**Background**

We supply bench instruments to diagnostic and research laboratories, and to integrators who load them with a gripper robot. Both need a 96-well microplate washer that empties and fills all wells at once. Salt dries in fine tubes and blocks them, so the washer must also clean its own tubes in an ultrasonic trough, without an operator.

**Goals**

- Leave at most 5 µl in a well, and fill evenly within 5% across the plate.
- Bring a plate from loading place to washing place within 2 s.
- Let the user lift the plate holder off for cleaning, without tools.
- Build 400 a year, at no more than €2,500 each for parts and assembly.

**Constraints**

- Plates follow ANSI/SLAS 1, 2 and 4: 127.76 x 85.48 mm, 14.35 mm high, wells at 9 mm pitch and about 11 mm deep, 0.1 kg filled.
- Gripper fingers up to 40 mm wide and 8 mm thick hold the plate by its long sides, from above.
- At most 480 mm deep, 400 mm wide and 290 mm high; at most 15 kg, so that one person can carry it.
- The plate holder bears a hand's 20 N downward. The washing head stands 100 N upward, from someone who lifts at the wrong place.
- No moving part within reach presses a finger with more than 50 N.
- The fluid path is tight at 2 bar, and at 0.6 bar of suction.
- Bottles and vacuum pump stand outside, on lines of 6 mm (fluid) and 10 mm (vacuum) bore. The washer switches that pump's mains, up to 5 A.
- Mains 100 to 240 V, 108 W for its own loads; IEC 61010-1; a 25-pin RS-232 port.
- Rooms up to 35 °C; spills of saline buffer and mild detergent are normal.

**Design reasoning**

**Where the plate goes, and where the trough fits**

The plate needs a loading place that is open from above and a washing place under the head. The tubes also need a trough. If the trough lies directly under the washing place, one vertical axis serves both: with the plate away, the head simply goes lower. That leaves two motions, the plate across and the head up and down.

I first try moving the plate from front to rear. The sideways layout comes out 432 mm deep. Putting the loading place ahead of the trough would add at least the trough frame's 99 mm, and 531 mm breaks the 480 mm limit. Sideways, the plate moves 161 mm and the machine is 356 mm wide. Moving the head across instead would put the whole lift on a carriage and drag both hoses with it, so the plate moves.

The head hangs from a column behind it. Posts on both sides would carry it better, but they would stand in the plate's way. The price is a lever of 171 mm from the tube field to the guide. The head weighs about 1.2 kg, so it loads the guide with at most 12 N x 0.171 m = 2 N m. The 100 N case gives 17 N m, and a long size 15 profile carriage takes 58.

**A head that can't crush**

A size 17 stepper of 0.42 N m turns an 8 x 2 mm lead screw. At half torque and one third efficiency it pushes with 2π x 0.21 / 0.002 / 3 = 220 N. Bolted to the nut, the head would bring all of that down on a finger, against a limit of 50 N. So the nut sits in an acetal fork and the head only rests on it. Downward it presses with its own 12 N.

Upward, a finger could lie between the rising arm and the edge of the opening. There the fork lifts the arm through a spring of 0.86 N/mm, preloaded by 28 mm to 24 N. After 22 mm of give it reaches 43 N, of which the head's weight takes 12, so the finger feels 31 N at most. An optical switch on the fork watches a flag on the arm. If they part by 2 mm either way, the motors and the pump stop.

**Carrying the plate across**

A second profile rail would be stiff, but it costs more and dislikes salt water. The cost aim decides for plain 8 mm stainless bars with plastic bushes. The front bar lies on the open deck and the second behind the housing's wall. A transport joins them and is clamped to a 6 mm toothed belt.

The plate carrier lies on the front bar with two snap guides and slides on two feet. A pin drops into the transport's slot and drives it, so the carrier lifts off by hand. With 20 N on the plate's middle the bar takes 7.4 N and sags 7.4 x 332³ / (48 x 193,000 x 196) = 0.15 mm.

The 36-tooth pulley has a radius of 11.5 mm, so half the motor's torque gives 18 N. Moving 0.4 kg with a hand resting on it takes about 0.3 x 24 N = 7 N of friction and less than 1 N for acceleration. At 150 mm/s the trip lasts about 1.2 s.

The nest clears the plate by 0.3 mm a side, or 0.05 mm at the standard's +0.5 mm. A gap 50 mm wide lets the gripper's fingers down, open at the front and 10 mm deep behind the plate.

**192 tubes in a block**

Each well gets a long aspirate tube and a short dispense tube. Twelve supply and twelve waste channels of 5.5 mm run through a PVC block. Side by side, two such bores need 11 mm and the wells leave 9, so they lie one above the other. The aspirate tubes pass through the supply channels and are pressed into the 3.5 mm web above. Eight dispense bores of 0.6 mm have 2.3 mm² in all. The channel keeps 16 mm² beside a tube, so pressure hardly falls along it.

Even suction needs level tips. The head block swings about one dowel, and a set screw on a second, 44 mm away, levels it before the bolts are tightened. The tips stop 0.5 mm above the wells' floor, and the carrier can shift during suction to reach the edges.

Two screws with springs hold the manifold and its two O-rings against the head block. Each spring is 4.5 mm short of its free length at 24.5 N/mm, which gives 220 N together. At 2 bar, one seal 14 mm across pushes back with 31 N. Pressed-in barbs of stainless 316 keep the fluid off the aluminium block.

**Wet on the left, mains on the right**

A sheet-steel guard round the lift also divides the machine. Pump and valves stand on the left over a PVC tray with a 25 mm drain; supply, relay and mains parts stand on the right behind a dam. The vacuum valve lies at half the head's stroke, so its hose needs the same length at both ends. The leads to the wet side cross the guard through a grommet, and clips and ties keep low-voltage and mains wires apart.

The supply gives 4.5 A at 24 V. Pump, valves and ultrasonic board take 1.25 + 0.53 + 1.5 = 3.3 A, which leaves 1.2 A for motors and logic. A fused 10 A relay switches the outside pump.

**What 400 a year pays for**

The shroud has slopes, an arch and display mounts, so it earns an injection mould. The pan is drawn in one stroke and the channel plugs are moulded. Nearly everything else is laser-cut, milled or turned without a tool of its own.

The base is folded from 2.5 mm aluminium. The same 0.19 m² in steel of that thickness adds 2.5 kg and takes the machine to 16 kg. At 1.5 mm it would add 1 kg and pass at 14.5 kg, but it rusts at the first scratch under saline. Motors, the lift's profile rail, pump, valves, sensors and supply are bought.

**Order of building**

Motors, column, fork, arm and idler go on the chassis plate at the bench, and the chassis then goes on the base. Rails, belt and trough follow, then tray, guard, pump, main board, supply and rear panel. The head block comes before the shroud. The manifold goes on after the shroud, from the front, so two screws release it for service. The carrier comes last.

**Check against the brief**

- Residue and even filling: to be tested. Below the tips' 0.5 mm lie 17 µl; if suction leaves more than 5, they must go lower.
- Tubes cleaned in the trough: to be tested; at the lowest point both kinds of tube dip well below its rim.
- Travel time: met by calculation, about 1.2 of 2 s.
- Carrier off without tools: met in layout; the snap force, about 20 N a guide, is to be tested.
- Cost: not costed; parts and assembly have to be priced against €2,500. Plain bars, steppers without encoders and few moulds serve it.
- Plates and gripper: met, with little to spare. 40 mm fingers have 50 mm of width; 8 mm thick ones have 10 mm behind the plate, which leaves 2 mm to open.
- Size and mass: met, 432 x 356 x 255 mm and 13.5 kg, against 480 x 400 x 290 mm and 15 kg.
- 20 N on the carrier: met at the plate's middle, with 0.15 mm of sag in the bar, and right over the bar, with 0.4 mm. At the front right corner, outside the feet, only the snap guides keep the carrier from tipping: to be tested.
- 100 N on the head: to be tested. The carriage has ample reserve, but the manifold's two 5 mm pins could see 100 x 69 / 24.5 = 280 MPa if they take it all; their steel must yield above that, or they must be thicker.
- Finger force: met by calculation; 12 N down, 31 N up, 26 N peak from the carrier. With the spring fully pressed, about 24 mm stays open above the head block, so a finger is safe by the spring alone. For a thicker hand it's missed, because that depends on one switch and the processor. The sleeve's stop, 46 mm behind the guard's window, bypasses the spring: if a test finger reaches it, it needs a shield.
- Tightness at 2 bar and 0.6 bar suction: to be tested on every manifold.
- Lines: met inside the machine with 6 and 10 mm hoses; the barbs and the panel's quick couplings narrow to 4 and 8 mm. The matching plugs for the outside lines aren't in the model yet and have to be added.
- 5 A outlet, mains range, 108 W and serial port: met on ratings, with a 10 A relay, a 100 to 240 V supply of 24 x 4.5 = 108 W and a 25-pin plug. The relay's heat at 5 A and 35 °C has to be worked out.
- IEC 61010-1: to be tested.
- 35 °C and spills: to be tested. I estimate the ultrasonic bridge at 105 °C, even with a pad that leads its heat into the chassis; its parts must be rated for that, or the pad must grow.

Some weak spots stay open. The lift has no brake and relies on its fine screw and the holding current; whether the screw holds without current is to be tested. There are no encoders, so a lost step shows only at the next homing or as a reported stall; the firmware must home before every run. The opening above the lowered arm stays open and depends on the spring; it needs the second switch below. A key stops the run; there is no separate emergency button, and the risk assessment must settle whether one is needed. The ultrasonic controller's firmware is still to be written, and the transducer's electrical range has to be measured.

**A hand above the rising arm**

Once the spring is fully pressed, a failed switch or processor would let nearly all of the screw's 220 N on to a thick hand. Before release, a second switch must cut the lift motor's current by itself, without the processor, and be tested with the first one disabled. It has to open after the first one's 2 mm and well before the spring's 22 mm are used up, so that the hand feels only the spring. Still to be worked out are its place on the fork or the arm, clear of both hoses, a lead that follows the stroke, its circuit on the main board, and how the hand gets free once the motor is dead. The model doesn't have this second switch yet.

design.py (build123d, millimetres) builds the pieces and their assembly, and ends with product, the parts list, where each made piece names the folder of its shop programs. Its other words: bodies: what moves as one, the first standing still; joins: how the copies of a body hold; joints: a tree, each at 0 in the pose drawn; after: joints that move first; holds_by: the pair that keeps a setting, or hand, or load; stops: copies that meet at the end of a range; couples: gears, screws, belts and cables; springs: their two ends; cables: drawn only; order: each copy with the way it comes from, and how far; show: about six seconds of the product at work; yearly: how many are made in a year; spec: the ratings, loads, sizes and flows of such a product; drives: what moves each axis; tools: tool points with their payload; unit: two parts of one bought reducer or screw. Part 1 of 4:

FILE: design.py
"""Benchtop 96-well microplate washer with an ultrasonic trough.

x runs from the front to the rear, y from the right side to the left, z up from the bench.
"""
import functools
import math

from build123d import *


# Base
BASE_L, BASE_W, BASE_T = 425, 354, 2.5
FOOT_H, DECK = 18, 77
BOTTOM_T = 2  # bottom plate
RETURN_W = 34  # flanges turned in under the front and the rear
RETURN_Z = FOOT_H + BOTTOM_T
EDGE_BREAK = 0.3  # on the cut edges that a hand meets, at the side skirts, in the corner reliefs and under the bottom plate; too small to draw
CORNER_GAP, CORNER_RELIEF = 0.5, 6  # the corners stay open with a relief
FEET = [(22, 0), (406, -162), (406, 162)]
BUMPERS = [(22, -162), (22, 162)]
BOTTOM_SCREWS = [(x, y) for x in (22, 406) for y in (-80, 80)]
DECK_EARTH_AT = (188, -32)
SHIELD_NUTS = [(8, 60), (160, 60)]  # y, z in the front skirt, for the thumbscrews of the mist shield, which is left off
DECK_WINDOW = (199, 400, 153)  # from x, to x, half width; lies under the chassis
STRIP_T, STRIP_L = 0.5, 182
FRONT_STRIP, MIDDLE_STRIP = (12.5, 69, 15), (77, -81, 22)  # x, y, width
PIN_BLOCK = (44, 12, 9)
PIN_BLOCK_X, PIN_BLOCK_Y = 113, -166
PIN_BLOCK_PIN, PIN_BLOCK_SCREWS, PIN_BLOCK_SINK = -17, (3, 15), 0.6

# Shroud
SHROUD_X, SHROUD_REAR, SHROUD_W, WALL = 169, 431, 356, 3.5
FRONT_DRAFT, SIDE_DRAFT, REAR_DRAFT = 2, 0.8, 0.6
KNEE_Z, SLOPE, RIDGE_X, ROOF = 135, 36, 336, 11.5
HOOD_Y, HOOD_CROWN, HOOD_R = -9, (234, 235), 450
SHROUD_EDGE_R, SHROUD_INNER_R = 2.5, 1
GROOVES, GROOVE_W, GROOVE_DEPTH = (16, 84, 152), 2.4, 0.8
VENTS, VENT_PITCH, VENT_W, VENT_X, VENT_Z = 23, 12.7, 3.5, 414, 226
HEAD_NOTCH_W, HEAD_NOTCH_Z = 96, 209
TRANSPORT_NOTCH_Y, TRANSPORT_NOTCH_Z = -135, 102
REAR_NOTCH_W, REAR_NOTCH_Z = 312, 160
NOTCH_DRAFT, NOTCH_REACH = 3, 15  # the mould's halves shut on each other along the notches' edges; the reach is to each side of the wall
SHUT_OFF = 4  # the lean of the faces on which they shut; behind the vents that is the inside of the rear wall
HOOD_SCREWS = [(14, 214), (152, 214)]  # y, z
REAR_SCREWS = [(y, 168) for y in (-135, -45, 45, 135)]

# Keypad, measured up the slope from the knee and to the right of its own middle
KEYPAD_Y, KEYPAD_W, KEYPAD_FROM, KEYPAD_TO, KEYPAD_T = -88, 134, 35, 173, 1
DISPLAY_AT, DISPLAY_WINDOW, DISPLAY_BOARD, DISPLAY_HOLES, DISPLAY_DEPTH = 146, (99, 21), (118, 36), (113, 31), 8.5
DISPLAY_OPENING = ((0, DISPLAY_AT + 1.4), (26, 106))  # place on the slope, size in plan; under the keypad
TAIL_PLUG = (21.8, 4.5)  # the keypad's plug, JST PH with 10 ways
TAIL_OPENING = ((56, 80), (TAIL_PLUG[0] + 3.2, TAIL_PLUG[1] + 4))  # the draft leaves 24 x 7.4 for the plug to pass
DISPLAY_PAD, DISPLAY_PILOT = (11, 4.6), (1.8, 6)

# Microplate: ANSI/SLAS 1 footprint, ANSI/SLAS 2 height, ANSI/SLAS 4 well positions
PLATE_L, PLATE_W, PLATE_H = 127.76, 85.48, 14.35
WELL_PITCH, ROWS, COLUMNS = 9, 8, 12
WASH_X, WASH_Y, LOAD_Y = 85, 74, -87  # the plate's middle under the head and at the loading place

# Trough
FRAME_SIZE, FRAME_LIP = (99, 126, 17), 1.5
LUGS, LUG_D, LUG_H = [(-31, -69), (36, -69), (29, 69), (-55.5, 44)], 13, 5
TROUGH_SIZE, TROUGH_DEPTH, TROUGH_R, TROUGH_T = (84, 108), 12.2, 6, 0.6
TROUGH_PUNCH_R, TROUGH_DIE_R, TROUGH_FLANGE = 2.5, 2.4, 4.3
TROUGH_Z = DECK + FRAME_SIZE[2] - FRAME_LIP - TROUGH_DEPTH - TROUGH_T
GASKET_SIZE, GASKET_W, GASKET_T = (76, 100), 8, 4  # squeezed by a third
GASKET_Z = DECK - 0.8  # it keeps its free thickness here and reaches into deck and trough
TRANSDUCER_D, TRANSDUCER_H = 45, 47
TROUGH_OPENING, CUT_OUT_AT, TROUGH_EARTH_AT, STUD_FLANGE = (56, 82), (0, 32), (-6, -32), (5.5, 1)  # in the deck and under the pan

# Head
HEAD_Z, HEAD_W, HEAD_H = 154, 128, 25
END_PLATE_X, END_PLATE_T, END_PLATE_CHAMFER = 27, 13, 0.5
MANIFOLD_L, CAP_T, BLOCK_T = 105, 9, 13
MANIFOLD_X = END_PLATE_X + END_PLATE_T
CAP_X = MANIFOLD_X + MANIFOLD_L
BLOCK_X = CAP_X + CAP_T
CHANNEL_D, DISPENSE_LEVEL, ASPIRATE_LEVEL = 5.5, 5.5, 14.5
ASPIRATE_D, ASPIRATE_BORE = 1.34, 1  # ground from hard-drawn tube
ASPIRATE_NOSE = (1.2, 1.5)  # diameter and length of the taper that leads the upper end into the web
ASPIRATE_TUBE, DISPENSE_TUBE = (ASPIRATE_D, (ASPIRATE_D - ASPIRATE_BORE) / 2, 27.5, 13), (0.9, 0.15, 13, 9)  # outside, wall, length, standing out
ASPIRATE_HOLE, DISPENSE_HOLE = 1.4, 0.95  # in the underside, where the tubes are glued from outside
WEB_HOLE = 1.25  # between supply and waste the long tubes are pressed in: 0.09 tight, and still 0.03 in the widest hole of H11
WEB_SPOT = DISPENSE_LEVEL + CHANNEL_D / 2 + 0.2  # the underside's drill runs on into the channel's roof and centres the web's
TUBE_LEAD_IN, TUBE_OFFSET = 0.15, 1.2
COLUMN_YS = [(k - (COLUMNS - 1) / 2) * WELL_PITCH for k in range(COLUMNS)]
WELLS = [((k - (ROWS - 1) / 2) * WELL_PITCH, y) for k in range(ROWS) for y in COLUMN_YS]
ASPIRATE_SEATS = [(WASH_X - MANIFOLD_X + x - TUBE_OFFSET, y) for x, y in WELLS]
DISPENSE_SEATS = [(WASH_X - MANIFOLD_X + x + TUBE_OFFSET, y) for x, y in WELLS]
TIES, TIE_D, TIE_HOLE = [(-59, HEAD_H / 2), (59, HEAD_H / 2)], 5, 5.2
TIE_L, TIE_THREAD, TIE_HEAD, TIE_SOCKET = 133, 8, (8.5, 5), 4
TIE_RELIEF = (4.1, 1)  # in the head block, for the thread's run-out
SIDE_WINDOW, SIDE_WINDOW_DEPTH = (94, 9), 8
SPRING_D, SPRING_WIRE, SPRING_COILS, SPRING_FREE, SPRING_FITTED = 8.2, 1.5, 6, 20.5, 16  # 110 N each; O-rings and 2 bar take 65 N of the 220
SPRING_SEAT = (8.4, 11)
SPRING_X = END_PLATE_X + SPRING_SEAT[1] - SPRING_FITTED
HEAD_PINS, HEAD_PIN, HEAD_PIN_HOLE = [(-57, 21), (57, 21)], (5, 50), (5.1, 30)  # the manifold slides on to them, and they take its overhang
PLUG_HEAD, PLUG_PEG, PLUG_RECESS = (7, 1.5), (6.2, 5), 22
GALLERIES, GALLERY_L, GALLERY_DEPTH, CAP_GALLERY_DEPTH = [(DISPENSE_LEVEL, 6), (16.5, 11)], 106, 10, 6  # level and height of supply and vacuum
SUPPLY_PORT, SUPPLY_POCKET = (-36, 11), (9, 6.5)  # y, z; the jet spends itself on the pocket's floor and turns down into the gallery
VACUUM_PORT, VACUUM_BORE = (32, 15), 8  # y, z; its sill lies below the channels' floor and 3.5 below the tubes' tops
O_RING, O_RING_GROOVE = (11, 1.5), (11.2, 2, 1.15)  # bore and cord; inside, width and depth: the ring grips the inner wall
BARB_D, BARB_FLANGE, BARB_SINK, BARB_L = 12, (16, 2), 16.5, 20
EAR_W, EAR_TOP = 84, 52
HEAD_BOLTS, HEAD_DOWELS, SHIPPING_SCREWS, HEAD_BOLT_Z = (-33, 33), (-22, 22), (-12, 12), 196
HEAD_BOLT_HOLE, LEVELLING_HOLE = 7.5, 5.2  # the block swings 0.8 degrees each way about its first dowel, set by a screw on the second

# Carrier axis
RAIL_X, REAR_RAIL_X, RAIL_Z = 153, 184, 85.5  # the rear rail lies behind the wall
RAIL_D, RAIL_L, RAIL_SCREW_Y, RAIL_FLATS, RAIL_FLAT_L = 7.95, 346, 166, 6, 10
RAIL_CHAMFER, RAIL_HOLE, POST_CHAMFER = 0.5, 4.2, 0.3
POST_D, POST_H = 8, RAIL_Z - RAIL_FLATS / 2 - DECK
POSTS = [(x, y) for x in (RAIL_X, REAR_RAIL_X) for y in (-RAIL_SCREW_Y, RAIL_SCREW_Y)]
TRANSPORT_L, TRANSPORT_FRONT, TRANSPORT_UNDER, TRANSPORT_ROOF, TRANSPORT_TOP = 86, -15, -7, 6.5, 13.5  # about the rail's axis
BUSH_D, BUSH_SEAT_L, TAIL_W = 10, 10, 24
DRIVE_PIN_X, DRIVE_SLOT, DRIVE_SLOT_X = -10, (4.05, 11), -8  # the slot runs on to the rear, so that the carrier can be tipped up
DRIVE_PIN_D, DRIVE_PIN_HEAD, DRIVE_BALL, DRIVE_NECK, DRIVE_TAPER = 4.5, (6, 1), 4, 2.5, 30
DRIVE_BALL_Z = RAIL_Z + (TRANSPORT_ROOF + TRANSPORT_TOP) / 2
BELT_X, BELT_Z, BELT_W, BELT_TEETH, BELT_PITCH = 222, 96.5, 6, 280, 2
BELT_BACK, BELT_LAND, BELT_TOOTH = 0.376, 0.254, [(0.216, 0.706), (0.481, 0.471), (0.68, 0)]  # GT2 section
PULLEY_TEETH, PULLEY_FLANGE, PULLEY_Y = 36, 27, -130
PULLEY_R = PULLEY_TEETH * BELT_PITCH / (2 * math.pi)
BELT_SPAN = (BELT_TEETH - PULLEY_TEETH) * BELT_PITCH / 2
IDLER_Y = PULLEY_Y + BELT_SPAN
IDLER_D, IDLER_H, IDLER_BORE, IDLER_Z = 21, 11.5, 15.99, 91
IDLER_RIM, IDLER_SEAT, IDLER_LIP = 25, 10, 14
IDLER_TRACK = [BELT_Z - IDLER_Z + side * (BELT_W + 1) / 2 for side in (-1, 1)]
IDLER_SLIDE, IDLER_SLOTS = (16, 48, 5), (20, 31)
CLAMP_X = BELT_X - PULLEY_R - BELT_BACK
CLAMP_SIZE, CLAMP_GAP, CLAMP_SCREWS, CLAMP_GROOVE = (20, 20, 4.6), 0.6, (-6.5, 6.5), (1.5, 0.8)
CLAMP_FLAG, CLAMP_HOLE, CLAMP_THREAD = (12, 5.5, 1.5), 3.2, 6.2
CARRIER_SENSOR = (CLAMP_X + CLAMP_SIZE[2] - CLAMP_FLAG[2] / 2, -106)
SENSOR_PITCH = 19

CARRIER_Z, CARRIER_T, CARRIER_W = 100, 8, 152
CARRIER_FRONT, CARRIER_REAR, CARRIER_SINK = -51, 77, (6, 4)
NEST_PLAY, NEST_DEPTH, NEST_CHAMFER, NEST_LEDGE, NEST_RELIEF, FINGER_W = 0.3, 4, 1.5, 5, 7, 50
NEST = (PLATE_W + 2 * NEST_PLAY, PLATE_L + 2 * NEST_PLAY)
CARRIER_FEET = [(FRONT_STRIP[0] - WASH_X, 71), (MIDDLE_STRIP[0] - WASH_X, -71)]
CARRIER_FOOT_D, CARRIER_FOOT_CHAMFER, CARRIER_FOOT_H, CARRIER_FOOT_THREAD = 8, 1, 18.5, 10  # screwed up or down by 1.5 to level the plate, then locked
GUIDE_YS, GUIDE_SIZE, GUIDE_SCREWS = (-53, 53), (17, 9), (-4.5, 4.5)
GUIDE_BORE, GUIDE_MOUTH, GUIDE_JAW, GUIDE_THREAD = 8.05, 7.65, 1.6, 6.75  # each snaps on with 20 N
CARRIER_SCREWS = [(RAIL_X - WASH_X + x, y) for y in GUIDE_YS for x in GUIDE_SCREWS]
CARRIER_RANGE = (-1, WASH_Y - FRAME_SIZE[1] / 2 - CARRIER_FOOT_D / 2 - CARRIER_FEET[1][1] - LOAD_Y)

# Chassis and lift
CHASSIS_FROM, CHASSIS_TO, CHASSIS_W, CHASSIS_T = 196, 420, 340, 5
CHASSIS_TOP = DECK + CHASSIS_T
CHASSIS_SCREWS, CHASSIS_HOLE = [(x, y) for x in (212, 392) for y in (-162, 162)], 5  # the play squares the tubes to the wells, from above
CABLE_HOLE = (264, -32, 22)
MOTOR_SIDE, MOTOR_L, MOTOR_PITCH, MOTOR_PILOT = 42.3, 40, 31, 22  # NEMA 17
MOTOR_HOLES = [(x, y) for x in (-MOTOR_PITCH / 2, MOTOR_PITCH / 2) for y in (-MOTOR_PITCH / 2, MOTOR_PITCH / 2)]
MOTORS = [(BELT_X, PULLEY_Y), (BELT_X, WASH_Y)]
LIFT_RANGE, LEAD, LEAD_SCREW_L = (-59.5, 1), 2, 140
NUT_BARREL, NUT_BORE, NUT_CIRCLE, NUT_FLANGE_T = 10.2, 10.8, 16, 3.5  # the nut finds its place on the screw before it is tightened
NUT_HOLES = [(NUT_CIRCLE / 2 * math.cos(a), NUT_CIRCLE / 2 * math.sin(a)) for a in (math.radians(45 + 90 * k) for k in range(4))]
ARM_X, ARM_T, ARM_REAR_W, ARM_WALL, ARM_DROP = BLOCK_X + BLOCK_T, 18, 38, 8, 43
ARM_TOP = HEAD_BOLT_Z + ARM_T / 2
COLUMN_SIZE = (25, 40, 137)
COLUMN_TOP = CHASSIS_TOP + COLUMN_SIZE[2]
FORK_T, FORK_NOSE, FORK_THROAT, FORK_REACH, FORK_PRONGS, FORK_PLAY = 8, 12, 11, 54, (6, 12), 0.15  # about the lead screw; the left prong is the wider
FORK_STOP, FORK_STOPS = (5, 28), (-18, 18)  # two dowels stand on the motor's face and stop the fork with its nut 2 above the belt
FORK_Z = DECK + FORK_STOP[1] - LIFT_RANGE[0]
FORK_TOP, FORK_GAP = FORK_Z + FORK_T, COLUMN_SIZE[1] / 2 + FORK_PLAY
FORK_FIN, LIFT_SENSOR_Z = (1.5, 8, 8), FORK_TOP + 7  # the fin is the lift's home flag
SLIDER_X, SLIDER_SIZE, SLIDER_BLOCK, SEAT_DEPTH, SEAT_PLAY = 245, (58.8, 32, 16), 43.4, 1, 0.1  # the long size 15 carriage, 58 N m in pitch
SLIDER_Z = CHASSIS_TOP + SLIDER_SIZE[0] / 2 - LIFT_RANGE[0]
SLIDER_HOLES = [(y, z) for y in (-12.5, 12.5) for z in (-12.5, 12.5)]
WAY_W, WAY_L, WAY_HOLES = 15, 119, (-40, 0, 40)
WAY_X, WAY_Z = SLIDER_X + SLIDER_SIZE[2], CHASSIS_TOP + WAY_L / 2
COLUMN_X = WAY_X - SEAT_DEPTH + COLUMN_SIZE[0] / 2
COLUMN_SCREWS, COLUMN_DOWELS = [(3, -12), (3, 12)], [(-7, -15), (-7, 15)]
DOWEL_SLOT_L = 5  # the first dowel places the column; the second stands in a slot of the chassis and only keeps it from turning
LIFT_STOP_SIZE, LIFT_STOP_SCREWS = (61, 30, 5), [(-5.5, -9), (-5.5, 9)]  # it ends behind the lead screw, out of a finger's way
LIFT_STOP_X = COLUMN_X + (COLUMN_SIZE[0] - LIFT_STOP_SIZE[0]) / 2
PARTING_AT = (256, WASH_Y + FORK_GAP + FORK_PRONGS[1], FORK_Z + FORK_T / 2)  # the sensor on the fork that watches the arm's flag
FLAG_Y, FLAG_W, FLAG_T, FLAG_SCREWS = WASH_Y + 28, 8, 1.5, (191, 200)
FLAG_TAB, FLAG_STEM = (4.5, 4), (12, 17.5)  # from the sensor's seat: the tab's tip and its height; the stem's two edges

# The fork lifts the arm through a sleeve and a preloaded spring, which gives way if a finger lies over the rising arm
GIVE = 22  # its travel; with the fork at its top the window under the guard's edge then stays 25 high
GIVE_SPRING_D, GIVE_WIRE, GIVE_COILS, GIVE_FREE, GIVE_FITTED = 24, 1.5, 4.5, 65, 37  # 24 N rising to 43, of which the head's weight takes 12
SLEEVE_D, SLEEVE_HOLE, SLEEVE_FLANGE, SLEEVE_SPIGOT = 15.9, 16, (24, 2), (20.5, 2)
SLEEVE_L = COLUMN_TOP - LIFT_RANGE[1] - FORK_TOP
GIVE_SEAT_D, GIVE_SEAT_Z = 25, FORK_TOP + SLEEVE_FLANGE[1] + GIVE_FITTED
ARM_BOSS_D, ARM_BOSS_TOP, ARM_RELIEF_X = 33, GIVE_SEAT_Z + 3, 207
CIRCLIP_T, CIRCLIP_GROOVE = 1, (15.2, 1.1)  # DIN 471 16 x 1
CIRCLIP_SEAT = ARM_BOSS_TOP + CIRCLIP_T - FORK_TOP  # the groove's upper flank, from the sleeve's foot

# Drip tray under pump, valves and hoses; its drain takes the pump's whole flow out under the base
TRAY_X, TRAY_W, TRAY_H, TRAY_FLOOR, TRAY_RIM, TRAY_LEDGE, TRAY_R, TRAY_REBATE = (242, 423), 154, 12, 4, 4, 17, 9, 2
TRAY_BAY = (48, 22)  # depth and half width; on both sides of the lift's column the tray reaches forward under the head's hoses
TRAY_TOP, WET_FLOOR = CHASSIS_TOP + TRAY_H, CHASSIS_TOP + TRAY_FLOOR
TRAY_SCREWS = [(x, 10) for x in (252, 324, 396)]
DRAIN_AT, DRAIN_D, DRAIN_WALL, DRAIN_L, DRAIN_SEAT, DRAIN_HOLE = (370, 132), 25, 2, 70, 25.1, 27
DAM_SIZE = (8, CHASSIS_W / 2, 30)  # it runs on from the tray's front wall to the chassis' right edge, and shuts off the electrics
DAM_AT, DAM_SCREWS = (TRAY_X[0] + DAM_SIZE[0] / 2, -DAM_SIZE[1] / 2), (-62, 0, 62)

# Guard round the lift; it stands on the tray's rim, and its right cheek runs on to the rear panel and keeps splashes from the electrics
SHEET_T = 1.5
GUARD_X, GUARD_W, GUARD_TOP, GUARD_EDGE = 177.7, 166, 222, 100.5
GUARD_CHEEKS, GUARD_FOOT_X, GUARD_FOOT_W = (TRAY_X[1], 285), 252, 18
GUARD_WINDOW = (88, 126)  # width, sill
GUARD_STEP, GUARD_STEP_R = (260, 118), 8  # x, z; behind and above it the left cheek is cut away for the vacuum hose's bow
VACUUM_SLOT, GUARD_TAB = (20, 100), (92, 126, 93)  # width, lower end; from y, to y, lower edge
GUARD_SCREWS = [(260, 157), (277, 157)]
GROMMET_AT, GROMMET_D = (262, 160), 20  # x, z

# Fluid parts
MOUNT_H, PUMP_FOOT, PUMP_OUTLET, PUMP_MOUNTS = 15, 27, 22, [(x, y) for x in (-30, 30) for y in (36, 81)]
PUMP_AT = (308, 86, WET_FLOOR + MOUNT_H + PUMP_FOOT)
DISPENSE_VALVE_AT, VALVE_TILT, VALVE_FLANGE, VALVE_SCREWS = (380, 24, 170), 20, 3, [(-9, -16), (9, 16)]  # tilted, so that the head's hose arches upward
VALVE_WALL = SHEET_T - DISPENSE_VALVE_AT[1]
VACUUM_VALVE_L, VACUUM_VALVE_SCREWS, GAUGE_PORT = 58, [(-11, -11), (11, 11)], (-18, 0, 15)
ELBOW_BEND, ELBOW_RISE = 30, 25  # the vacuum valve's tail points to the left and is turned upward, so that its hose bows round the lift's fork and flag
ELBOW_D, ELBOW_R, ELBOW_NUT, ELBOW_TAIL = 12, 8, (17, 3), 16
HOSES, CUFF_L, CLIP_AT, CLIP_BAND, CLIP_SQUEEZE = {6: 9, 10: 16}, 14, 8.5, (5, 0.5), 0.3  # outside by bore

# Rear panel and electrics
PANEL_X, PANEL_W, PANEL_TOP, PANEL_FOOT = 426.4, 336, 176, 20
PANEL_SCREWS = [(413, y) for y in (-161, -28, 161)]
TRAY_L, TRAY_SHOULDER = TRAY_X[1] - TRAY_X[0], PANEL_X - PANEL_FOOT - TRAY_X[0]
INLET_AT, INLET_CUT = (-130, 124), (27.5, 47.5)  # IEC 60320 C14; y, z
OUTLET_AT, OUTLET_CUT = (-92, 112), (32.5, 24.5)  # IEC 60320 sheet F
FUSE_AT, FUSE_D = (-92, 144), 12
EARTH_AT, TAG_T, TAG_L, EARTH_NUT_H = (-62, 100), 0.8, 16, 4.6
EARTH_TAGS = [(0, -90), *[(EARTH_NUT_H + k * TAG_T, turn) for k, turn in enumerate((0, -110, -60), 1)]]  # height and turn: inlet, base, outlet, supply
SERIAL_AT, SERIAL_CUT, SERIAL_PITCH = (-48, 130), (11.5, 40.5), 47  # DB-25
SERIAL_SCREWS = [(SERIAL_AT[0], SERIAL_AT[1] + side * SERIAL_PITCH / 2) for side in (-1, 1)]
SOCKETS_AT, SOCKET_D = [(24, 142), (48, 142)], 12
FLUID_INLET_AT, VACUUM_PORT_AT, COUPLING_D = (22, 112), (136, 140), 16
SHIPPING_AT, SHIPPING_SIZE, SHIPPING_HOLE = (84, 108), (93, 28, 2), 6.5
SUPPLY_AT, SUPPLY_SIZE, SUPPLY_HOLES = (316, -108), (129, 97, 30), [(x, y) for x in (-52.5, 52.5) for y in (-38.5, 38.5)]
SUPPLY_TERMINALS_Y, SUPPLY_SCREW_IN, SUPPLY_SPACER = -12.25, 2, 6
RELAY_AT, RELAY_PITCH, RELAY_SIZE, RELAY_TERMINALS, RELAY_FOOT, RELAY_COVER = (358, -34), 47.6, (60, 45, 23), (46, 25.4), 3, (6, 1)  # the cover's height and wall
BOARD_T = 1.6
MAIN_BOARD_AT, MAIN_BOARD = (280, -6.5, 112), (125, 93)
MAIN_BOARD_HOLES = [(u, v) for u in (5, 62.5, 120) for v in (5, 88)]
MAIN_SOCKETS = {"dispense valve": (14, 78), "vacuum valve": (14, 69), "pump": (14, 60), "flow": (14, 51), "vacuum": (14, 42), "waste": (14, 33),
                "valve module": (14, 24), "lift home": (14, 15), "parting": (44, 50), "carrier home": (30, 8), "carrier motor": (47, 8), "lift motor": (78, 8),
                "ultrasonic": (94, 8), "relay": (107, 8), "power": (114, 22), "serial": (114, 74), "keypad": (40, 84), "display": (90, 84)}
DRIVER_AT, DRIVER_BOARD = (280, -8, DECK - 7), (100, 50)
DRIVER_HOLES = [(u, v) for u in (5, 95) for v in (5, 45)]
DRIVER_SOCKETS = {"control": (12, 17), "cut-out": (26, 17), "transducer": (12, 33)}
BRIDGE_AT, BRIDGE_PAD = (74, 35), (15, 15, 8)  # a gap pad behind the bridge leads its heat into the chassis

# Clips and ties keep the mains wires behind the relay and the supply, and the low-voltage leads ahead of them
P_CLIP_BAND, P_CLIP_REACH, TIE_BUNDLE, WIRE_D = (10, 1.2), 8, 5.2, 2.4  # the reach runs from the loop's bore to the screw
MAINS_POST, POWER_POST, CLIP_POST_FLATS, CLIP_POST_THREAD = 20, 40, 7, 8
WIRE_CLIP, LOOM_CLIP = 3, 5  # bores
MAINS_POST_AT = (397, RELAY_AT[1] + RELAY_TERMINALS[1] / 2 - P_CLIP_REACH - WIRE_CLIP / 2)
RIBBON_CLIP_AT, PARTING_CLIP_Z = (266, 178), 203  # x and z on the guard's cheek; on the column

# Fasteners: pitch, clearance hole, cap head, button head, key sizes
PITCH = {3: 0.5, 4: 0.7, 5: 0.8, 6: 1, 10: 1, 12: 0.75, 16: 1}
CLEAR = {2.5: 2.9, 3: 3.4, 4: 4.5, 5: 5.5, 6: 6.6}
CAP_HEAD = {3: (5.5, 2.5), 4: (7, 3), 5: (8.5, 4), 6: (10, 5)}
BUTTON_HEAD = {3: (5.7, 1.65, 2), 4: (7.6, 2.2, 2.5), 5: (9.5, 2.75, 3)}
CLINCH = {4: (5.4, 7.9), 5: (6.4, 8.7)}  # hole, body
THREAD_DEPTH = {3: 8, 4: 8, 5: 13, 6: 13}  # of blind threads
STANDOFF_D, DOWEL_D, DOWEL_SEAT, LEAD_IN = 4.2, 4, 9, 0.4
DOWEL_HOLE, BARB_PRESS, PIN_PRESS = 4.03, 0.04, 0.025  # a dowel's sliding seat; how much larger these are than the holes they are pressed into

UP, DOWN, FRONT, REAR, RIGHT, LEFT = (0, 0, 0), (180, 0, 0), (0, -90, 0), (0, 90, 0), (90, 0, 0), (-90, 0, 0)
ON = (Align.CENTER, Align.CENTER, Align.MIN)
UNDER = (Align.CENTER, Align.CENTER, Align.MAX)
CUT = Mode.SUBTRACT


def tan(degrees):
    return math.tan(math.radians(degrees))


KNEE_X = SHROUD_X + (KNEE_Z - DECK) * tan(FRONT_DRAFT)
RIDGE_Z = KNEE_Z + (RIDGE_X - KNEE_X) * tan(SLOPE)
KEY_FACE = Plane((KNEE_X, KEYPAD_Y, KNEE_Z), (0, -1, 0), (-tan(SLOPE), 0, 1))
MAIN_FACE = Plane(MAIN_BOARD_AT, (1, 0, 0), (0, -1, 0))
DRIVER_FACE = Plane(DRIVER_AT, (1, 0, 0), (0, 0, -1))
PANEL_FACE = Plane((PANEL_X, 0, 0), (0, 1, 0), (1, 0, 0))
PUMP_PLACE, VALVE_PLACE, VACUUM_VALVE_PLACE = Location(PUMP_AT, (0, 0, -90)), Location(DISPENSE_VALVE_AT, (0, VALVE_TILT, 0)), Location((PANEL_X - SHEET_T, *VACUUM_PORT_AT))
FLOW_SENSOR_PLACE = PUMP_PLACE * Location((0, 0, PUMP_OUTLET), (0, 0, 180))
ELBOW_ROOT = Location((-VACUUM_VALVE_L - ELBOW_NUT[1], 0, 0), (ELBOW_RISE, 0, 0)) * Rot(*FRONT)  # on the vacuum valve
ELBOW_END = ELBOW_ROOT * Pos(0, ELBOW_R) * Rot(-ELBOW_BEND, 0, 0) * Pos(0, -ELBOW_R)


def point(place, *at):
    """Where a point of a placed piece lies in the product."""
    return tuple((place * Pos(*at)).position)


def hole(d, depth, lead_in=0):
    """A hole down from each current location."""
    Cylinder(d / 2, depth, align=UNDER, mode=CUT)
    if lead_in:
        Cone(d / 2, d / 2 + lead_in, lead_in, align=UNDER, mode=CUT)


def tapped(d, depth=None):
    """A blind thread, drilled three pitches deeper."""
    depth = depth or THREAD_DEPTH[d]
    hole(d, depth)
    hole(d - PITCH[d], depth + 3 * PITCH[d])


def span(x, y, z, mode=Mode.ADD):
    """A block between the given ends on each axis."""
    with Locations((sum(x) / 2, sum(y) / 2, sum(z) / 2)):
        Box(abs(x[1] - x[0]), abs(y[1] - y[0]), abs(z[1] - z[0]), mode=mode)


def folded(t, *corners):
    """The section of a sheet bent square at a radius of its thickness; the corners run anticlockwise round its outside."""
    outer = [Vector(corner) for corner in corners]
    inward = [Vector(), *[Vector(0, 0, t).cross((b - a).normalized()) for a, b in zip(outer, outer[1:])], Vector()]
    inner = [corner + before + after for corner, before, after in zip(outer, inward, inward[1:])]
    with BuildSketch() as section:
        Polygon(*outer, *inner[::-1], align=None)
        for side, radius in ((outer, 2 * t), (inner, t)):
            fillet([v for v in section.vertices() if v.center() in side[1:-1]], radius)
    return section.sketch


def turned(*profile):
    """A solid of revolution about z from (radius, z) corners."""
    with BuildPart() as body:
        with BuildSketch(Plane.XZ):
            Polygon(*profile, align=None)
        revolve(axis=Axis.Z)
    return body.part


# ---------------------------------------------------------------- base

def deck_nuts():
    return [(WASH_X + x, WASH_Y + y) for x, y in LUGS] + CHASSIS_SCREWS + POSTS


def foot_nuts():
    return FEET + BUMPERS + BOTTOM_SCREWS


def make_base():
    half, bend = BASE_W / 2, 2 * BASE_T
    inner = half - BASE_T - CORNER_GAP
    ends = folded(BASE_T, (BASE_L - RETURN_W, RETURN_Z), (BASE_L, RETURN_Z), (BASE_L, DECK), (0, DECK), (0, RETURN_Z), (RETURN_W, RETURN_Z))
    sides = folded(BASE_T, (half, FOOT_H), (half, DECK), (-half, DECK), (-half, FOOT_H))
    with BuildPart() as base:
        with BuildSketch(Plane.XZ):
            add(ends)
        extrude(amount=inner, both=True)
        span((bend, BASE_L - bend), (-half, half), (DECK - bend, DECK), CUT)
        with BuildSketch(Plane.YZ.offset(bend)):
            add(sides)
        extrude(amount=BASE_L - 2 * bend)
        for y in (half, BASE_T - half):  # the side skirts reach over the ends of the other two
            with BuildSketch(Plane.XZ.offset(-y)) as skirt:
                with Locations((BASE_L / 2, (FOOT_H + DECK - bend) / 2)):
                    Rectangle(BASE_L, DECK - bend - FOOT_H)
                fillet(skirt.vertices().group_by(Axis.Y)[0], bend)
            extrude(amount=BASE_T)
        for x in ((0, CORNER_RELIEF), (BASE_L - CORNER_RELIEF, BASE_L)):  # corner reliefs
            for side in (-1, 1):
                span(x, (side * (half - CORNER_RELIEF), side * half), (DECK - bend, DECK), CUT)
        with BuildSketch(Plane.XY.offset(DECK)):
            with Locations((sum(DECK_WINDOW[:2]) / 2, 0)):
                RectangleRounded(DECK_WINDOW[1] - DECK_WINDOW[0], 2 * DECK_WINDOW[2], 4)
            with Locations((WASH_X, WASH_Y)):
                RectangleRounded(*TROUGH_OPENING, 10)
            with Locations(*deck_nuts()):
                Circle(CLINCH[4][0] / 2)
            with Locations(*[(PIN_BLOCK_X + x, PIN_BLOCK_Y) for x in PIN_BLOCK_SCREWS]):
                Circle(CLEAR[3] / 2)
            with Locations(DECK_EARTH_AT):
                Circle(2)
        extrude(amount=-BASE_T, mode=CUT)
        with Locations(*[(x, y, RETURN_Z + BASE_T) for x, y in foot_nuts()]):
            hole(CLINCH[4][0], BASE_T)
        with Locations(*[Location((0, y, z), FRONT) for y, z in SHIELD_NUTS]):
            hole(CLINCH[4][0], BASE_T)
    return base.part


def make_bottom_plate():
    with BuildPart() as plate:
        with BuildSketch():
            with Locations((BASE_L / 2, 0)):
                RectangleRounded(BASE_L - 4 * BASE_T, BASE_W - 2 * BASE_T - 1, 3)
            with Locations(*foot_nuts()):
                Circle(CLEAR[4] / 2, mode=CUT)
            with Locations((300, 0)):  # cooling air comes in here and leaves by the shroud's vents
                with GridLocations(60, 20, 2, 12):
                    SlotOverall(45, 4, mode=CUT)
            with Locations(DRAIN_AT):
                Circle(DRAIN_HOLE / 2, mode=CUT)
        extrude(amount=BOTTOM_T)
    return plate.part


def glide_strip(width):
    with BuildPart() as strip:
        with BuildSketch():
            RectangleRounded(width, STRIP_L, 3)
        extrude(amount=STRIP_T)
    return strip.part


def make_front_strip():
    return glide_strip(FRONT_STRIP[2])


def make_middle_strip():
    return glide_strip(MIDDLE_STRIP[2])


def make_pin_block():
    height = PIN_BLOCK[2]
    with BuildPart() as block:
        with BuildSketch():
            RectangleRounded(*PIN_BLOCK[:2], 1)
        extrude(amount=height)
        with Locations((PIN_BLOCK_PIN, 0, height)):
            hole(DOWEL_D - 0.02, height, LEAD_IN)
        with Locations(*[(x, 0, height) for x in PIN_BLOCK_SCREWS]):
            hole(3, height, PIN_BLOCK_SINK)
    return block.part


# ---------------------------------------------------------------- shroud

@functools.cache
def shroud_body(wall):
    """The shroud as a solid, or with a wall the room inside it; both run on below the deck."""
    low, high = DECK - 20, RIDGE_Z + 20
    front = lambda z: SHROUD_X + (z - DECK) * tan(FRONT_DRAFT)
    rear = lambda z: SHROUD_REAR - (z - DECK) * tan(REAR_DRAFT)
    lean = lambda z: (z - DECK) * tan(SIDE_DRAFT) + wall
    eaves = (RIDGE_Z - (SHROUD_REAR + DECK * tan(REAR_DRAFT) - RIDGE_X) * tan(ROOF)) / (1 - tan(REAR_DRAFT) * tan(ROOF))
    with BuildPart() as body:
        with BuildSketch(Plane.XZ):  # hood
            Polygon((front(low), low), (RIDGE_X, low), (RIDGE_X, high), (front(high), high), align=None)
            with Locations((HOOD_CROWN[0], HOOD_CROWN[1] - HOOD_R)):
                Circle(HOOD_R, mode=Mode.INTERSECT)
            if wall:
                offset(amount=-wall, kind=Kind.INTERSECTION)
        extrude(amount=SHROUD_W, both=True)
        with BuildSketch(Plane.YZ):
            Polygon((HOOD_Y + lean(low), low), (SHROUD_W, low), (SHROUD_W, high), (HOOD_Y + lean(high), high), align=None)
        extrude(amount=2 * SHROUD_REAR, mode=Mode.INTERSECT)
        with BuildSketch(Plane.XZ):  # wedge with the keypad's slope and the roof
            Polygon((front(low), low), (rear(low), low), (rear(eaves), eaves), (RIDGE_X, RIDGE_Z), (KNEE_X, KNEE_Z), align=None)
            if wall:
                offset(amount=-wall, kind=Kind.INTERSECTION)
                behind_vents = lambda z: rear(VENT_Z - 1) - wall - (z - VENT_Z + 1) * tan(SHUT_OFF)
                Polygon((behind_vents(low), low), (behind_vents(low), high), (behind_vents(high), high), align=None, mode=CUT)
        extrude(amount=SHROUD_W, both=True)
        with BuildSketch(Plane.YZ):  # drafted sides
            half = SHROUD_W / 2
            Polygon((lean(low) - half, low), (half - lean(low), low), (half - lean(high), high), (lean(high) - half, high), align=None)
        extrude(amount=2 * SHROUD_REAR, mode=Mode.INTERSECT)
        if wall:  # keeps the wall even where the hood meets the slope
            fillet([e for e in body.edges() if e.is_interior], SHROUD_EDGE_R + wall)
        fillet([e for e in body.edges() if e.center().Z > low + 1], SHROUD_INNER_R if wall else SHROUD_EDGE_R)
    return body.part


def drafted(y0, y1, z0, z1, draft):
    """Corners of an opening in a wall, y0 to y1 wide at z1 and wider toward z0."""
    more = abs(z1 - z0) * tan(draft)
    corners = [(y0 - more, z0), (y1 + more, z0), (y1, z1), (y0, z1)]
    return corners if z0 < z1 else corners[::-1]


@functools.cache
def shroud_notches():
    """The openings that the core forms: for the head, the transport, the rear panel, the display and the keypad's tail."""
    low, left, right = DECK - 10, WASH_Y + HEAD_NOTCH_W / 2, WASH_Y - HEAD_NOTCH_W / 2
    with BuildPart() as notches:
        with BuildSketch(Plane.YZ.offset(SHROUD_X - NOTCH_REACH)):
            Polygon(*drafted(right, left, low, HEAD_NOTCH_Z, NOTCH_DRAFT), align=None)
            Polygon(*drafted(TRANSPORT_NOTCH_Y, WASH_Y, low, TRANSPORT_NOTCH_Z, NOTCH_DRAFT), align=None)
        extrude(amount=2 * NOTCH_REACH)
        with BuildSketch(Plane.YZ.offset(SHROUD_REAR - NOTCH_REACH)):
            Polygon(*drafted(-REAR_NOTCH_W / 2, REAR_NOTCH_W / 2, low, REAR_NOTCH_Z, NOTCH_DRAFT), align=None)
        extrude(amount=2 * NOTCH_REACH)
        for at, size in (DISPLAY_OPENING, TAIL_OPENING):
            with BuildSketch(Plane(KEY_FACE.from_local_coords(at) - Vector(0, 0, 30))):
                Rectangle(*size)
            extrude(amount=50, taper=1)
    return notches.part


def display_screws():
    return [KEY_FACE.location * Pos(0, DISPLAY_AT, -DISPLAY_DEPTH) * place for place in GridLocations(*DISPLAY_HOLES, 2, 2).local_locations]


@functools.cache
def display_pads():
    """Four pads under the slope that the display is screwed to; they stand in the line of draw, and their ends lie parallel to the slope."""
    with BuildPart() as pads:
        for screw in display_screws():
            with BuildSketch(Plane(screw.position - Vector(2, 0, 6))):
                RectangleRounded(*DISPLAY_PAD, 2)
            extrude(amount=20, taper=-1)
        with Locations(KEY_FACE.location * Pos(0, DISPLAY_AT, -DISPLAY_DEPTH)):
            Box(KEYPAD_W, 2 * DISPLAY_BOARD[1], DISPLAY_DEPTH - WALL / 2, align=ON, mode=Mode.INTERSECT)
    return pads.part


def make_shroud(drilled=True):
    crown_x, crown_z = HOOD_CROWN
    with BuildPart() as shroud:
        add(shroud_body(0))
        add(shroud_body(WALL), mode=CUT)
        span((0, 2 * SHROUD_REAR), (-SHROUD_W, SHROUD_W), (0, DECK), CUT)
        add(shroud_notches(), mode=CUT)
        add(display_pads())
        with BuildSketch(Plane.YZ.offset(crown_x), mode=Mode.PRIVATE) as vees:  # three grooves over the hood
            with Locations(*[(y, crown_z - GROOVE_DEPTH) for y in GROOVES]):
                Polygon((0, 0), (GROOVE_W, 2 * GROOVE_DEPTH), (-GROOVE_W, 2 * GROOVE_DEPTH), align=None)
        arc = Axis((crown_x, 0, crown_z - HOOD_R), (0, 1, 0))
        revolve([f.rotate(arc, -9) for f in vees.sketch.faces()], axis=arc, revolution_arc=17.65, mode=CUT)
        with BuildSketch(Plane.XY.offset(VENT_Z)):  # vents over the rear edge
            with Locations((VENT_X + 15, 0)):
                with GridLocations(1, VENT_PITCH, 1, VENTS):
                    Rectangle(30, VENT_W)
        extrude(amount=20, taper=-2, mode=CUT)
        if drilled:
            with Locations(*[Location((SHROUD_X, y, z), FRONT) for y, z in HOOD_SCREWS]):
                hole(CLEAR[5], 12)
            with Locations(*[Location((SHROUD_REAR, y, z), REAR) for y, z in REAR_SCREWS]):
                hole(CLEAR[4], 8)
            with Locations(*[screw * Rot(*DOWN) for screw in display_screws()]):
                hole(*DISPLAY_PILOT)
    return shroud.part


def make_keypad():
    """Self-adhesive membrane keypad with 25 embossed keys."""
    with BuildPart() as keypad:
        with BuildSketch():
            with Locations((0, (KEYPAD_FROM + KEYPAD_TO) / 2)):
                RectangleRounded(KEYPAD_W, KEYPAD_TO - KEYPAD_FROM, 1.5)
            with Locations((0, DISPLAY_AT)):
                Rectangle(*DISPLAY_WINDOW, mode=CUT)
        extrude(amount=KEYPAD_T)
        with BuildSketch(Plane.XY.offset(KEYPAD_T)):  # the number field
            with Locations((-30, 78.5)):
                RectangleRounded(47, 64, 5)
        extrude(amount=0.3)
        with BuildSketch(Plane.XY.offset(KEYPAD_T)):
            with Locations((0, 120.5)):
                with GridLocations(23.5, 1, 4, 1):
                    Circle(7.5)
            with Locations((-30, 78.5)):
                with GridLocations(14, 15.5, 3, 4):
                    RectangleRounded(10.5, 11, 2.5)
            with Locations((26, 94)):
                with GridLocations(29, 16, 2, 2):
                    RectangleRounded(18, 10.5, 1.5)
            with Locations((25, 70)):
                with GridLocations(15.5, 1, 3, 1):
                    RectangleRounded(14, 10.5, 1.5)
            with Locations((24, 54)):
                with GridLocations(22, 1, 2, 1):
                    Circle(8.5)
        extrude(amount=0.8)
    return keypad.part


def make_keypad_window():
    with BuildPart() as window:
        with Locations((0, DISPLAY_AT)):
            Box(*DISPLAY_WINDOW, KEYPAD_T, align=ON)
    return window.part


def make_display():
    with BuildPart() as display:
        Box(*DISPLAY_BOARD, BOARD_T, align=UNDER)
        with GridLocations(*DISPLAY_HOLES, 2, 2):
            hole(CLEAR[2.5], BOARD_T)
        Box(DISPLAY_WINDOW[0] + 5, DISPLAY_WINDOW[1] + 6, DISPLAY_DEPTH - 0.5, align=ON)
        with Locations((-38, 0, -BOARD_T)):
            Box(22, 6, 6, align=UNDER)  # ribbon header
    return display.part


# ---------------------------------------------------------------- trough

def make_trough_frame():
    length, width, height = FRAME_SIZE
    rebate = TROUGH_FLANGE + 0.3
    with BuildPart() as frame:
        with BuildSketch() as outline:
            RectangleRounded(length, width, 1.5)
            for x, y in LUGS:
                with Locations((x, y)):
                    Circle(LUG_D / 2)
                with Locations((x, math.copysign(width / 2, y)) if abs(y) > width / 2 else (math.copysign(length / 2, x), y)):
                    Rectangle(*((LUG_D, LUG_D - 1) if abs(y) > width / 2 else (LUG_D - 1, LUG_D)))
            roots = [v for v in outline.vertices() if any(abs(math.hypot(v.X - x, v.Y - y) - 8.85) < 0.2 for x, y in LUGS)]
            fillet(roots, 3.2)
        extrude(amount=LUG_H)
        with BuildSketch():
            RectangleRounded(length, width, 1.5)
        extrude(amount=height)
        with BuildSketch():
            RectangleRounded(*TROUGH_SIZE, TROUGH_R)
        extrude(amount=height, mode=CUT)
        with BuildSketch():
            RectangleRounded(TROUGH_SIZE[0] + 2 * rebate, TROUGH_SIZE[1] + 2 * rebate, TROUGH_R + rebate)
        extrude(amount=height - FRAME_LIP, mode=CUT)
        with Locations(*[(x, y, LUG_H) for x, y in LUGS]):
            hole(CLEAR[4], LUG_H)
    return frame.part

def trough_form(grow, rim):
    """One side of the drawn pan, as the solid above it: grow 0 is the wet side, the sheet's thickness the dry one."""
    level = TROUGH_T + TROUGH_DEPTH - grow
    with BuildPart() as form:
        with BuildSketch(Plane.XY.offset(TROUGH_T - grow)):
            RectangleRounded(TROUGH_SIZE[0] + 2 * grow, TROUGH_SIZE[1] + 2 * grow, TROUGH_R + grow)
        extrude(amount=TROUGH_DEPTH)
        fillet(form.edges().group_by(Axis.Z)[0], TROUGH_PUNCH_R + grow)
        with BuildSketch(Plane.XY.offset(level)):
            Rectangle(TROUGH_SIZE[0] + 2 * rim, TROUGH_SIZE[1] + 2 * rim)
        extrude(amount=10)
        shoulder = form.faces().filter_by(Axis.Z).sort_by(Axis.Z)[1]
        fillet(shoulder.inner_wires()[0].edges(), TROUGH_DIE_R + TROUGH_T - grow)
    return form.part


def make_trough():
    with BuildPart() as trough:
        with BuildSketch():
            RectangleRounded(TROUGH_SIZE[0] + 2 * TROUGH_FLANGE, TROUGH_SIZE[1] + 2 * TROUGH_FLANGE, TROUGH_R + TROUGH_FLANGE)
        extrude(amount=TROUGH_DEPTH + TROUGH_T + 1)
        add(trough_form(TROUGH_T, 20), mode=Mode.INTERSECT)
        add(trough_form(0, 20), mode=CUT)
    return trough.part


def make_trough_gasket():
    with BuildPart() as gasket:
        with BuildSketch():
            RectangleRounded(*GASKET_SIZE, GASKET_W + 2)
            offset(amount=-GASKET_W, mode=CUT)
        extrude(amount=GASKET_T)
    return gasket.part


def make_transducer():
    r = TRANSDUCER_D / 2
    with BuildPart() as transducer:
        add(turned((0, -TRANSDUCER_H), (7, -TRANSDUCER_H), (7, -41), (19, -41), (19, -30), (17.5, -30), (17.5, -20), (19, -20), (19, -16), (r, -4), (r, 0), (0, 0)))
        span((17, 25), (-2, 2), (-25.5, -24.5))  # solder tag
    return transducer.part


def make_cut_out():
    with BuildPart() as thermostat:
        add(turned((0, 0), (8.5, 0), (8.5, 1.5), (7.5, 1.5), (7.5, 11), (0, 11)))
        with Locations((-6, 0, 11), (6, 0, 11)):
            Box(0.8, 6.3, 9, align=ON)
    return thermostat.part


# ---------------------------------------------------------------- head

def head_slab(length):
    Box(length, HEAD_W, HEAD_H, align=(Align.MIN, Align.CENTER, Align.MIN))


def channels():
    return [(y, z) for z in (DISPENSE_LEVEL, ASPIRATE_LEVEL) for y in COLUMN_YS]


def galleries(*which):
    with BuildSketch() as outline:
        for level, height in which:
            with Locations((0, level)):
                RectangleRounded(GALLERY_L, height, 2.5)
    return outline.sketch


def make_manifold():
    with BuildPart() as manifold:
        head_slab(MANIFOLD_L)
        with Locations(*[Location((0, y, z), FRONT) for y, z in channels()]):
            hole(CHANNEL_D, MANIFOLD_L)
        with BuildSketch(Plane.YZ.offset(MANIFOLD_L)):
            add(galleries(*GALLERIES))
        extrude(amount=-GALLERY_DEPTH, mode=CUT)
        with Locations(*[Location((0, y, z), FRONT) for y, z in TIES]):
            hole(TIE_HOLE, MANIFOLD_L)
        with Locations(*[Location((MANIFOLD_L, y, z), REAR) for y, z in HEAD_PINS]):
            hole(*HEAD_PIN_HOLE)
        for side in (-1, 1):
            with BuildSketch(Plane((MANIFOLD_L / 2, side * HEAD_W / 2, HEAD_H / 2), (1, 0, 0), (0, side, 0))):
                SlotOverall(*SIDE_WINDOW)
            extrude(amount=-SIDE_WINDOW_DEPTH, mode=CUT)
        with Locations(*[Location((x, y, 0), DOWN) for x, y in ASPIRATE_SEATS]):  # these pass through the supply channels
            hole(ASPIRATE_HOLE, WEB_SPOT, TUBE_LEAD_IN)
            hole(WEB_HOLE, ASPIRATE_LEVEL)
        with Locations(*[Location((x, y, 0), DOWN) for x, y in DISPENSE_SEATS]):
            hole(DISPENSE_HOLE, DISPENSE_LEVEL, TUBE_LEAD_IN)
    return manifold.part


def make_manifold_cap():
    inside, width, depth = O_RING_GROOVE
    with BuildPart() as cap:
        head_slab(CAP_T)
        with BuildSketch(Plane.YZ):  # deepens the supply gallery
            add(galleries(GALLERIES[0]))
        extrude(amount=CAP_GALLERY_DEPTH, mode=CUT)
        with Locations(*[Location((CAP_T, y, z), REAR) for y, z in TIES]):
            hole(TIE_HOLE, CAP_T)
        with Locations(*[Location((CAP_T, y, z), REAR) for y, z in HEAD_PINS]):
            hole(HEAD_PIN_HOLE[0], CAP_T, LEAD_IN)
        with Locations(Location((CAP_T, *SUPPLY_PORT), REAR)):
            hole(*SUPPLY_POCKET)
        with Locations(Location((CAP_T, *VACUUM_PORT), REAR)):
            hole(VACUUM_BORE, CAP_T)
        with BuildSketch(Plane.YZ.offset(CAP_T)):
            with Locations(SUPPLY_PORT, VACUUM_PORT):
                Circle(inside / 2 + width)
                Circle(inside / 2, mode=CUT)
        extrude(amount=-depth, mode=CUT)
    return cap.part


def make_end_plate():
    with BuildPart() as plate:
        head_slab(END_PLATE_T)
        chamfer(plate.faces().sort_by(Axis.X)[0].edges(), END_PLATE_CHAMFER)
        with Locations(*[Location((0, y, z), FRONT) for y, z in TIES]):
            hole(TIE_HOLE, END_PLATE_T)
            hole(*SPRING_SEAT)
        with BuildSketch(Plane.YZ.offset(END_PLATE_T)):  # holds the plugs' heads, either way up
            with Locations((0, HEAD_H / 2)):
                RectangleRounded(COLUMNS * WELL_PITCH, PLUG_RECESS, 3.5)
        extrude(amount=-PLUG_HEAD[1], mode=CUT)
    return plate.part


def make_channel_plug():
    """Closes both channels of one column."""
    pitch = ASPIRATE_LEVEL - DISPENSE_LEVEL
    with BuildPart() as plug:
        with BuildSketch():
            SlotCenterToCenter(pitch, PLUG_HEAD[0])
        extrude(amount=PLUG_HEAD[1])
        with GridLocations(pitch, 1, 2, 1):
            Cylinder(PLUG_PEG[0] / 2, PLUG_PEG[1], align=UNDER)
        chamfer(plug.edges().group_by(Axis.Z)[0], 0.6)
    return plug.part


def tube(outside, wall, length, _):
    with BuildPart() as needle:
        Cylinder(outside / 2, length, align=ON)
        Cylinder(outside / 2 - wall, length, align=ON, mode=CUT)
    return needle.part


def aspirate_outline():
    """(radius, z) corners of the ground outside."""
    length, (nose, taper) = ASPIRATE_TUBE[2], ASPIRATE_NOSE
    return [(ASPIRATE_D / 2, 0), (ASPIRATE_D / 2, length - taper), (nose / 2, length)]


def make_aspirate_tube():
    return turned((ASPIRATE_BORE / 2, 0), *aspirate_outline(), (ASPIRATE_BORE / 2, ASPIRATE_TUBE[2]))


def make_dispense_tube():
    return tube(*DISPENSE_TUBE)


def make_head_screw():
    """Its shoulder stops on the head block, so that the spring sets the load on the seals."""
    r, (head, high), tip = TIE_D / 2, TIE_HEAD, -TIE_L - TIE_THREAD
    with BuildPart() as screw:
        add(turned((0, tip), (1.5, tip), (2, tip + 0.5), (2, -TIE_L), (r, -TIE_L), (r, 0), (head / 2, 0), (head / 2, high - 0.5), (head / 2 - 0.5, high), (0, high)))
        with BuildSketch(Plane.XY.offset(high)):
            RegularPolygon(TIE_SOCKET / 2, 6, major_radius=False)
        extrude(amount=-high / 2, mode=CUT)
    return screw.part


def make_head_spring():
    return tube(SPRING_D, SPRING_WIRE, SPRING_FITTED, 0)


def make_head_block():
    bolt_z = HEAD_BOLT_Z - HEAD_Z
    with BuildPart() as block:
        with BuildSketch(Plane.YZ) as outline:
            Rectangle(HEAD_W, HEAD_H, align=(Align.CENTER, Align.MIN))
            Rectangle(EAR_W, EAR_TOP, align=(Align.CENTER, Align.MIN))
            fillet([v for v in outline.vertices() if abs(v.X) < HEAD_W / 2 - 1 and v.Y < EAR_TOP - 1], 5.5)
            fillet(outline.vertices().group_by(Axis.Y)[-1], 2)
        extrude(amount=BLOCK_T)
        with Locations(*[Location((BLOCK_T, y, z), REAR) for y, z in TIES]):
            hole(4, BLOCK_T)
        with Locations(*[Location((BLOCK_T, y, bolt_z), REAR) for y in HEAD_BOLTS]):
            hole(HEAD_BOLT_HOLE, BLOCK_T)
        for y, d in zip(HEAD_DOWELS, (DOWEL_HOLE, LEVELLING_HOLE)):
            with Locations(Location((BLOCK_T, y, bolt_z), REAR)):
                hole(d, BLOCK_T, LEAD_IN)
        with Locations(*[Location((0, y, z), FRONT) for y, z in TIES]):
            hole(*TIE_RELIEF)
        with Locations(*[Location((0, y, z), FRONT) for y, z in HEAD_PINS]):
            hole(HEAD_PIN[0] - 0.02, BLOCK_T, LEAD_IN)
        with Locations(*[Location((0, y, z), FRONT) for y, z in (SUPPLY_PORT, VACUUM_PORT)]):
            hole(BARB_SINK, BARB_FLANGE[1])
            with Locations((0, 0, -BARB_FLANGE[1])):
                hole(BARB_D, BLOCK_T, LEAD_IN)
        with Locations(*[(BLOCK_T / 2, y, EAR_TOP) for y in SHIPPING_SCREWS]):
            tapped(4)
        with Locations((BLOCK_T / 2, HEAD_DOWELS[1], EAR_TOP)):  # for the levelling screw
            hole(4, EAR_TOP - bolt_z)
    return block.part


def barb_outline(hose):
    """(radius, z) corners from the tip to the flange's rim; z = 0 is the face that the O-ring seals on."""
    r, body, tip, (flange, thick) = hose / 2, (BARB_D + BARB_PRESS) / 2, BLOCK_T + BARB_L, BARB_FLANGE
    return [(r - 0.3, tip), (r + 0.5, tip - 3), (r + 0.5, tip - 4), (r, tip - 6), (r, BLOCK_T), (body - LEAD_IN, BLOCK_T), (body, BLOCK_T - 1), (body, thick), (flange / 2, thick)]


def barb(hose):
    """Pressed through the head block from the front, it leads from the O-ring to the hose, so that no aluminium is wetted."""
    bore = hose / 2 - 1
    return turned((bore, BLOCK_T + BARB_L), *barb_outline(hose), (BARB_FLANGE[0] / 2, 0), (bore, 0))


def make_supply_barb():
    return barb(6)


def make_vacuum_barb():
    return barb(10)


# ---------------------------------------------------------------- carrier axis

def make_rail():
    r, end, c = RAIL_D / 2, RAIL_L / 2, RAIL_CHAMFER
    with BuildPart() as rail:
        add(turned((0, -end), (r - c, -end), (r, c - end), (r, end - c), (r - c, end), (0, end)))
        for way in (-1, 1):
            for side in (-1, 1):
                span((-r, r), (side * RAIL_FLATS / 2, side * r), (way * RAIL_SCREW_Y - RAIL_FLAT_L / 2, way * RAIL_SCREW_Y + RAIL_FLAT_L / 2), CUT)
            with Locations(Location((0, r, way * RAIL_SCREW_Y), LEFT)):
                hole(RAIL_HOLE, RAIL_D)
    return rail.part


def make_rail_post():
    with BuildPart() as post:
        Cylinder(POST_D / 2, POST_H, align=ON)
        chamfer(post.edges().filter_by(GeomType.CIRCLE), POST_CHAMFER)
        Cylinder(RAIL_HOLE / 2, POST_H, align=ON, mode=CUT)
    return post.part


def make_transport():
    """Its origin lies on the front rail's axis; the tail passes under the shroud's wall to the rear rail and the belt."""
    half, tail, rear_rail, face = TRANSPORT_L / 2, TAIL_W / 2, REAR_RAIL_X - RAIL_X, CLAMP_X - RAIL_X
    roof, belt = TRANSPORT_ROOF, BELT_Z - RAIL_Z
    with BuildPart() as transport:
        with BuildSketch(Plane.XY.offset(roof)) as outline:
            Polygon((TRANSPORT_FRONT, -half), (22, -half), (22, -tail), (face, -tail), (face, tail), (22, tail), (22, half), (TRANSPORT_FRONT, half), align=None)
            fillet([v for v in outline.vertices() if abs(v.X - 22) < 0.1 and abs(v.Y) < half - 1], 6.5)
            fillet([v for v in outline.vertices() if abs(v.Y) > half - 1], 1.5)
        extrude(amount=TRANSPORT_TOP - roof)
        for side in (-1, 1):  # lugs for the two front bushes
            span((-9, 9), (side * (half - BUSH_SEAT_L), side * half), (TRANSPORT_UNDER, roof))
        span((rear_rail - 8, rear_rail + 8), (-tail, tail), (TRANSPORT_UNDER, roof))
        span((face - 9, face), (-tail, tail), (belt - CLAMP_SIZE[1] / 2, belt + CLAMP_SIZE[1] / 2))
        with Locations(Location((0, half, 0), LEFT), Location((0, -half, 0), RIGHT)):
            hole(BUSH_D, BUSH_SEAT_L, LEAD_IN)
        with Locations(Location((rear_rail, tail, 0), LEFT)):
            hole(BUSH_D, TAIL_W, LEAD_IN)
        with Locations(*[Location((face, 0, belt + z), REAR) for z in CLAMP_SCREWS]):
            tapped(3, CLAMP_THREAD)
        with BuildSketch(Plane.XY.offset(TRANSPORT_TOP)):  # the carrier's pin drops in here
            with Locations((DRIVE_SLOT_X, 0)):
                SlotOverall(DRIVE_SLOT[1], DRIVE_SLOT[0])
        extrude(amount=roof - TRANSPORT_TOP, mode=CUT)
    return transport.part


def clamp_grooves():
    return [k * BELT_PITCH for k in range(-4, 5)]


def make_belt_clamp():
    """Its toothed face lies on z = 0; the blade at one end is the home flag."""
    length, height, thick = CLAMP_SIZE
    with BuildPart() as clamp:
        Box(length, height, thick, align=UNDER)
        Box(length, BELT_W + 0.6, 2 * CLAMP_GAP, mode=CUT)
        with BuildSketch(Plane.XY):
            with Locations(*[(x, 0) for x in clamp_grooves()]):
                SlotOverall(BELT_W + 2, CLAMP_GROOVE[0], rotation=90)
        extrude(amount=-CLAMP_GAP - CLAMP_GROOVE[1], mode=CUT)
        span((length / 2, length / 2 + CLAMP_FLAG[0]), (-height / 2, CLAMP_FLAG[1] - height / 2), (-thick, CLAMP_FLAG[2] - thick))
        with Locations(*[(0, y) for y in CLAMP_SCREWS]):
            hole(CLAMP_HOLE, thick)
    return clamp.part


def make_idler_wheel():
    r, rim, (low, top) = IDLER_D / 2, IDLER_RIM / 2, IDLER_TRACK
    with BuildPart() as wheel:
        add(turned((0, 0), (rim, 0), (rim, low), (r, low), (r, top), (rim, top), (rim, IDLER_H), (0, IDLER_H)))
        with Locations(Location((0, 0, 0), DOWN)):
            hole(IDLER_BORE, IDLER_SEAT, LEAD_IN)
            hole(IDLER_LIP, IDLER_H)
    return wheel.part


def make_idler_slide():
    width, length, thick = IDLER_SLIDE
    high = IDLER_Z - CHASSIS_TOP
    with BuildPart() as slide:
        with BuildSketch():
            with Locations((0, length / 2 - width / 2)):
                RectangleRounded(width, length, 3)
            with Locations(*[(0, y) for y in IDLER_SLOTS]):
                SlotOverall(8.5, CLEAR[4], rotation=90, mode=CUT)
        extrude(amount=thick)
        Cylinder(4, high, align=ON)
        with Locations((0, 0, high)):
            hole(4, high)
    return slide.part
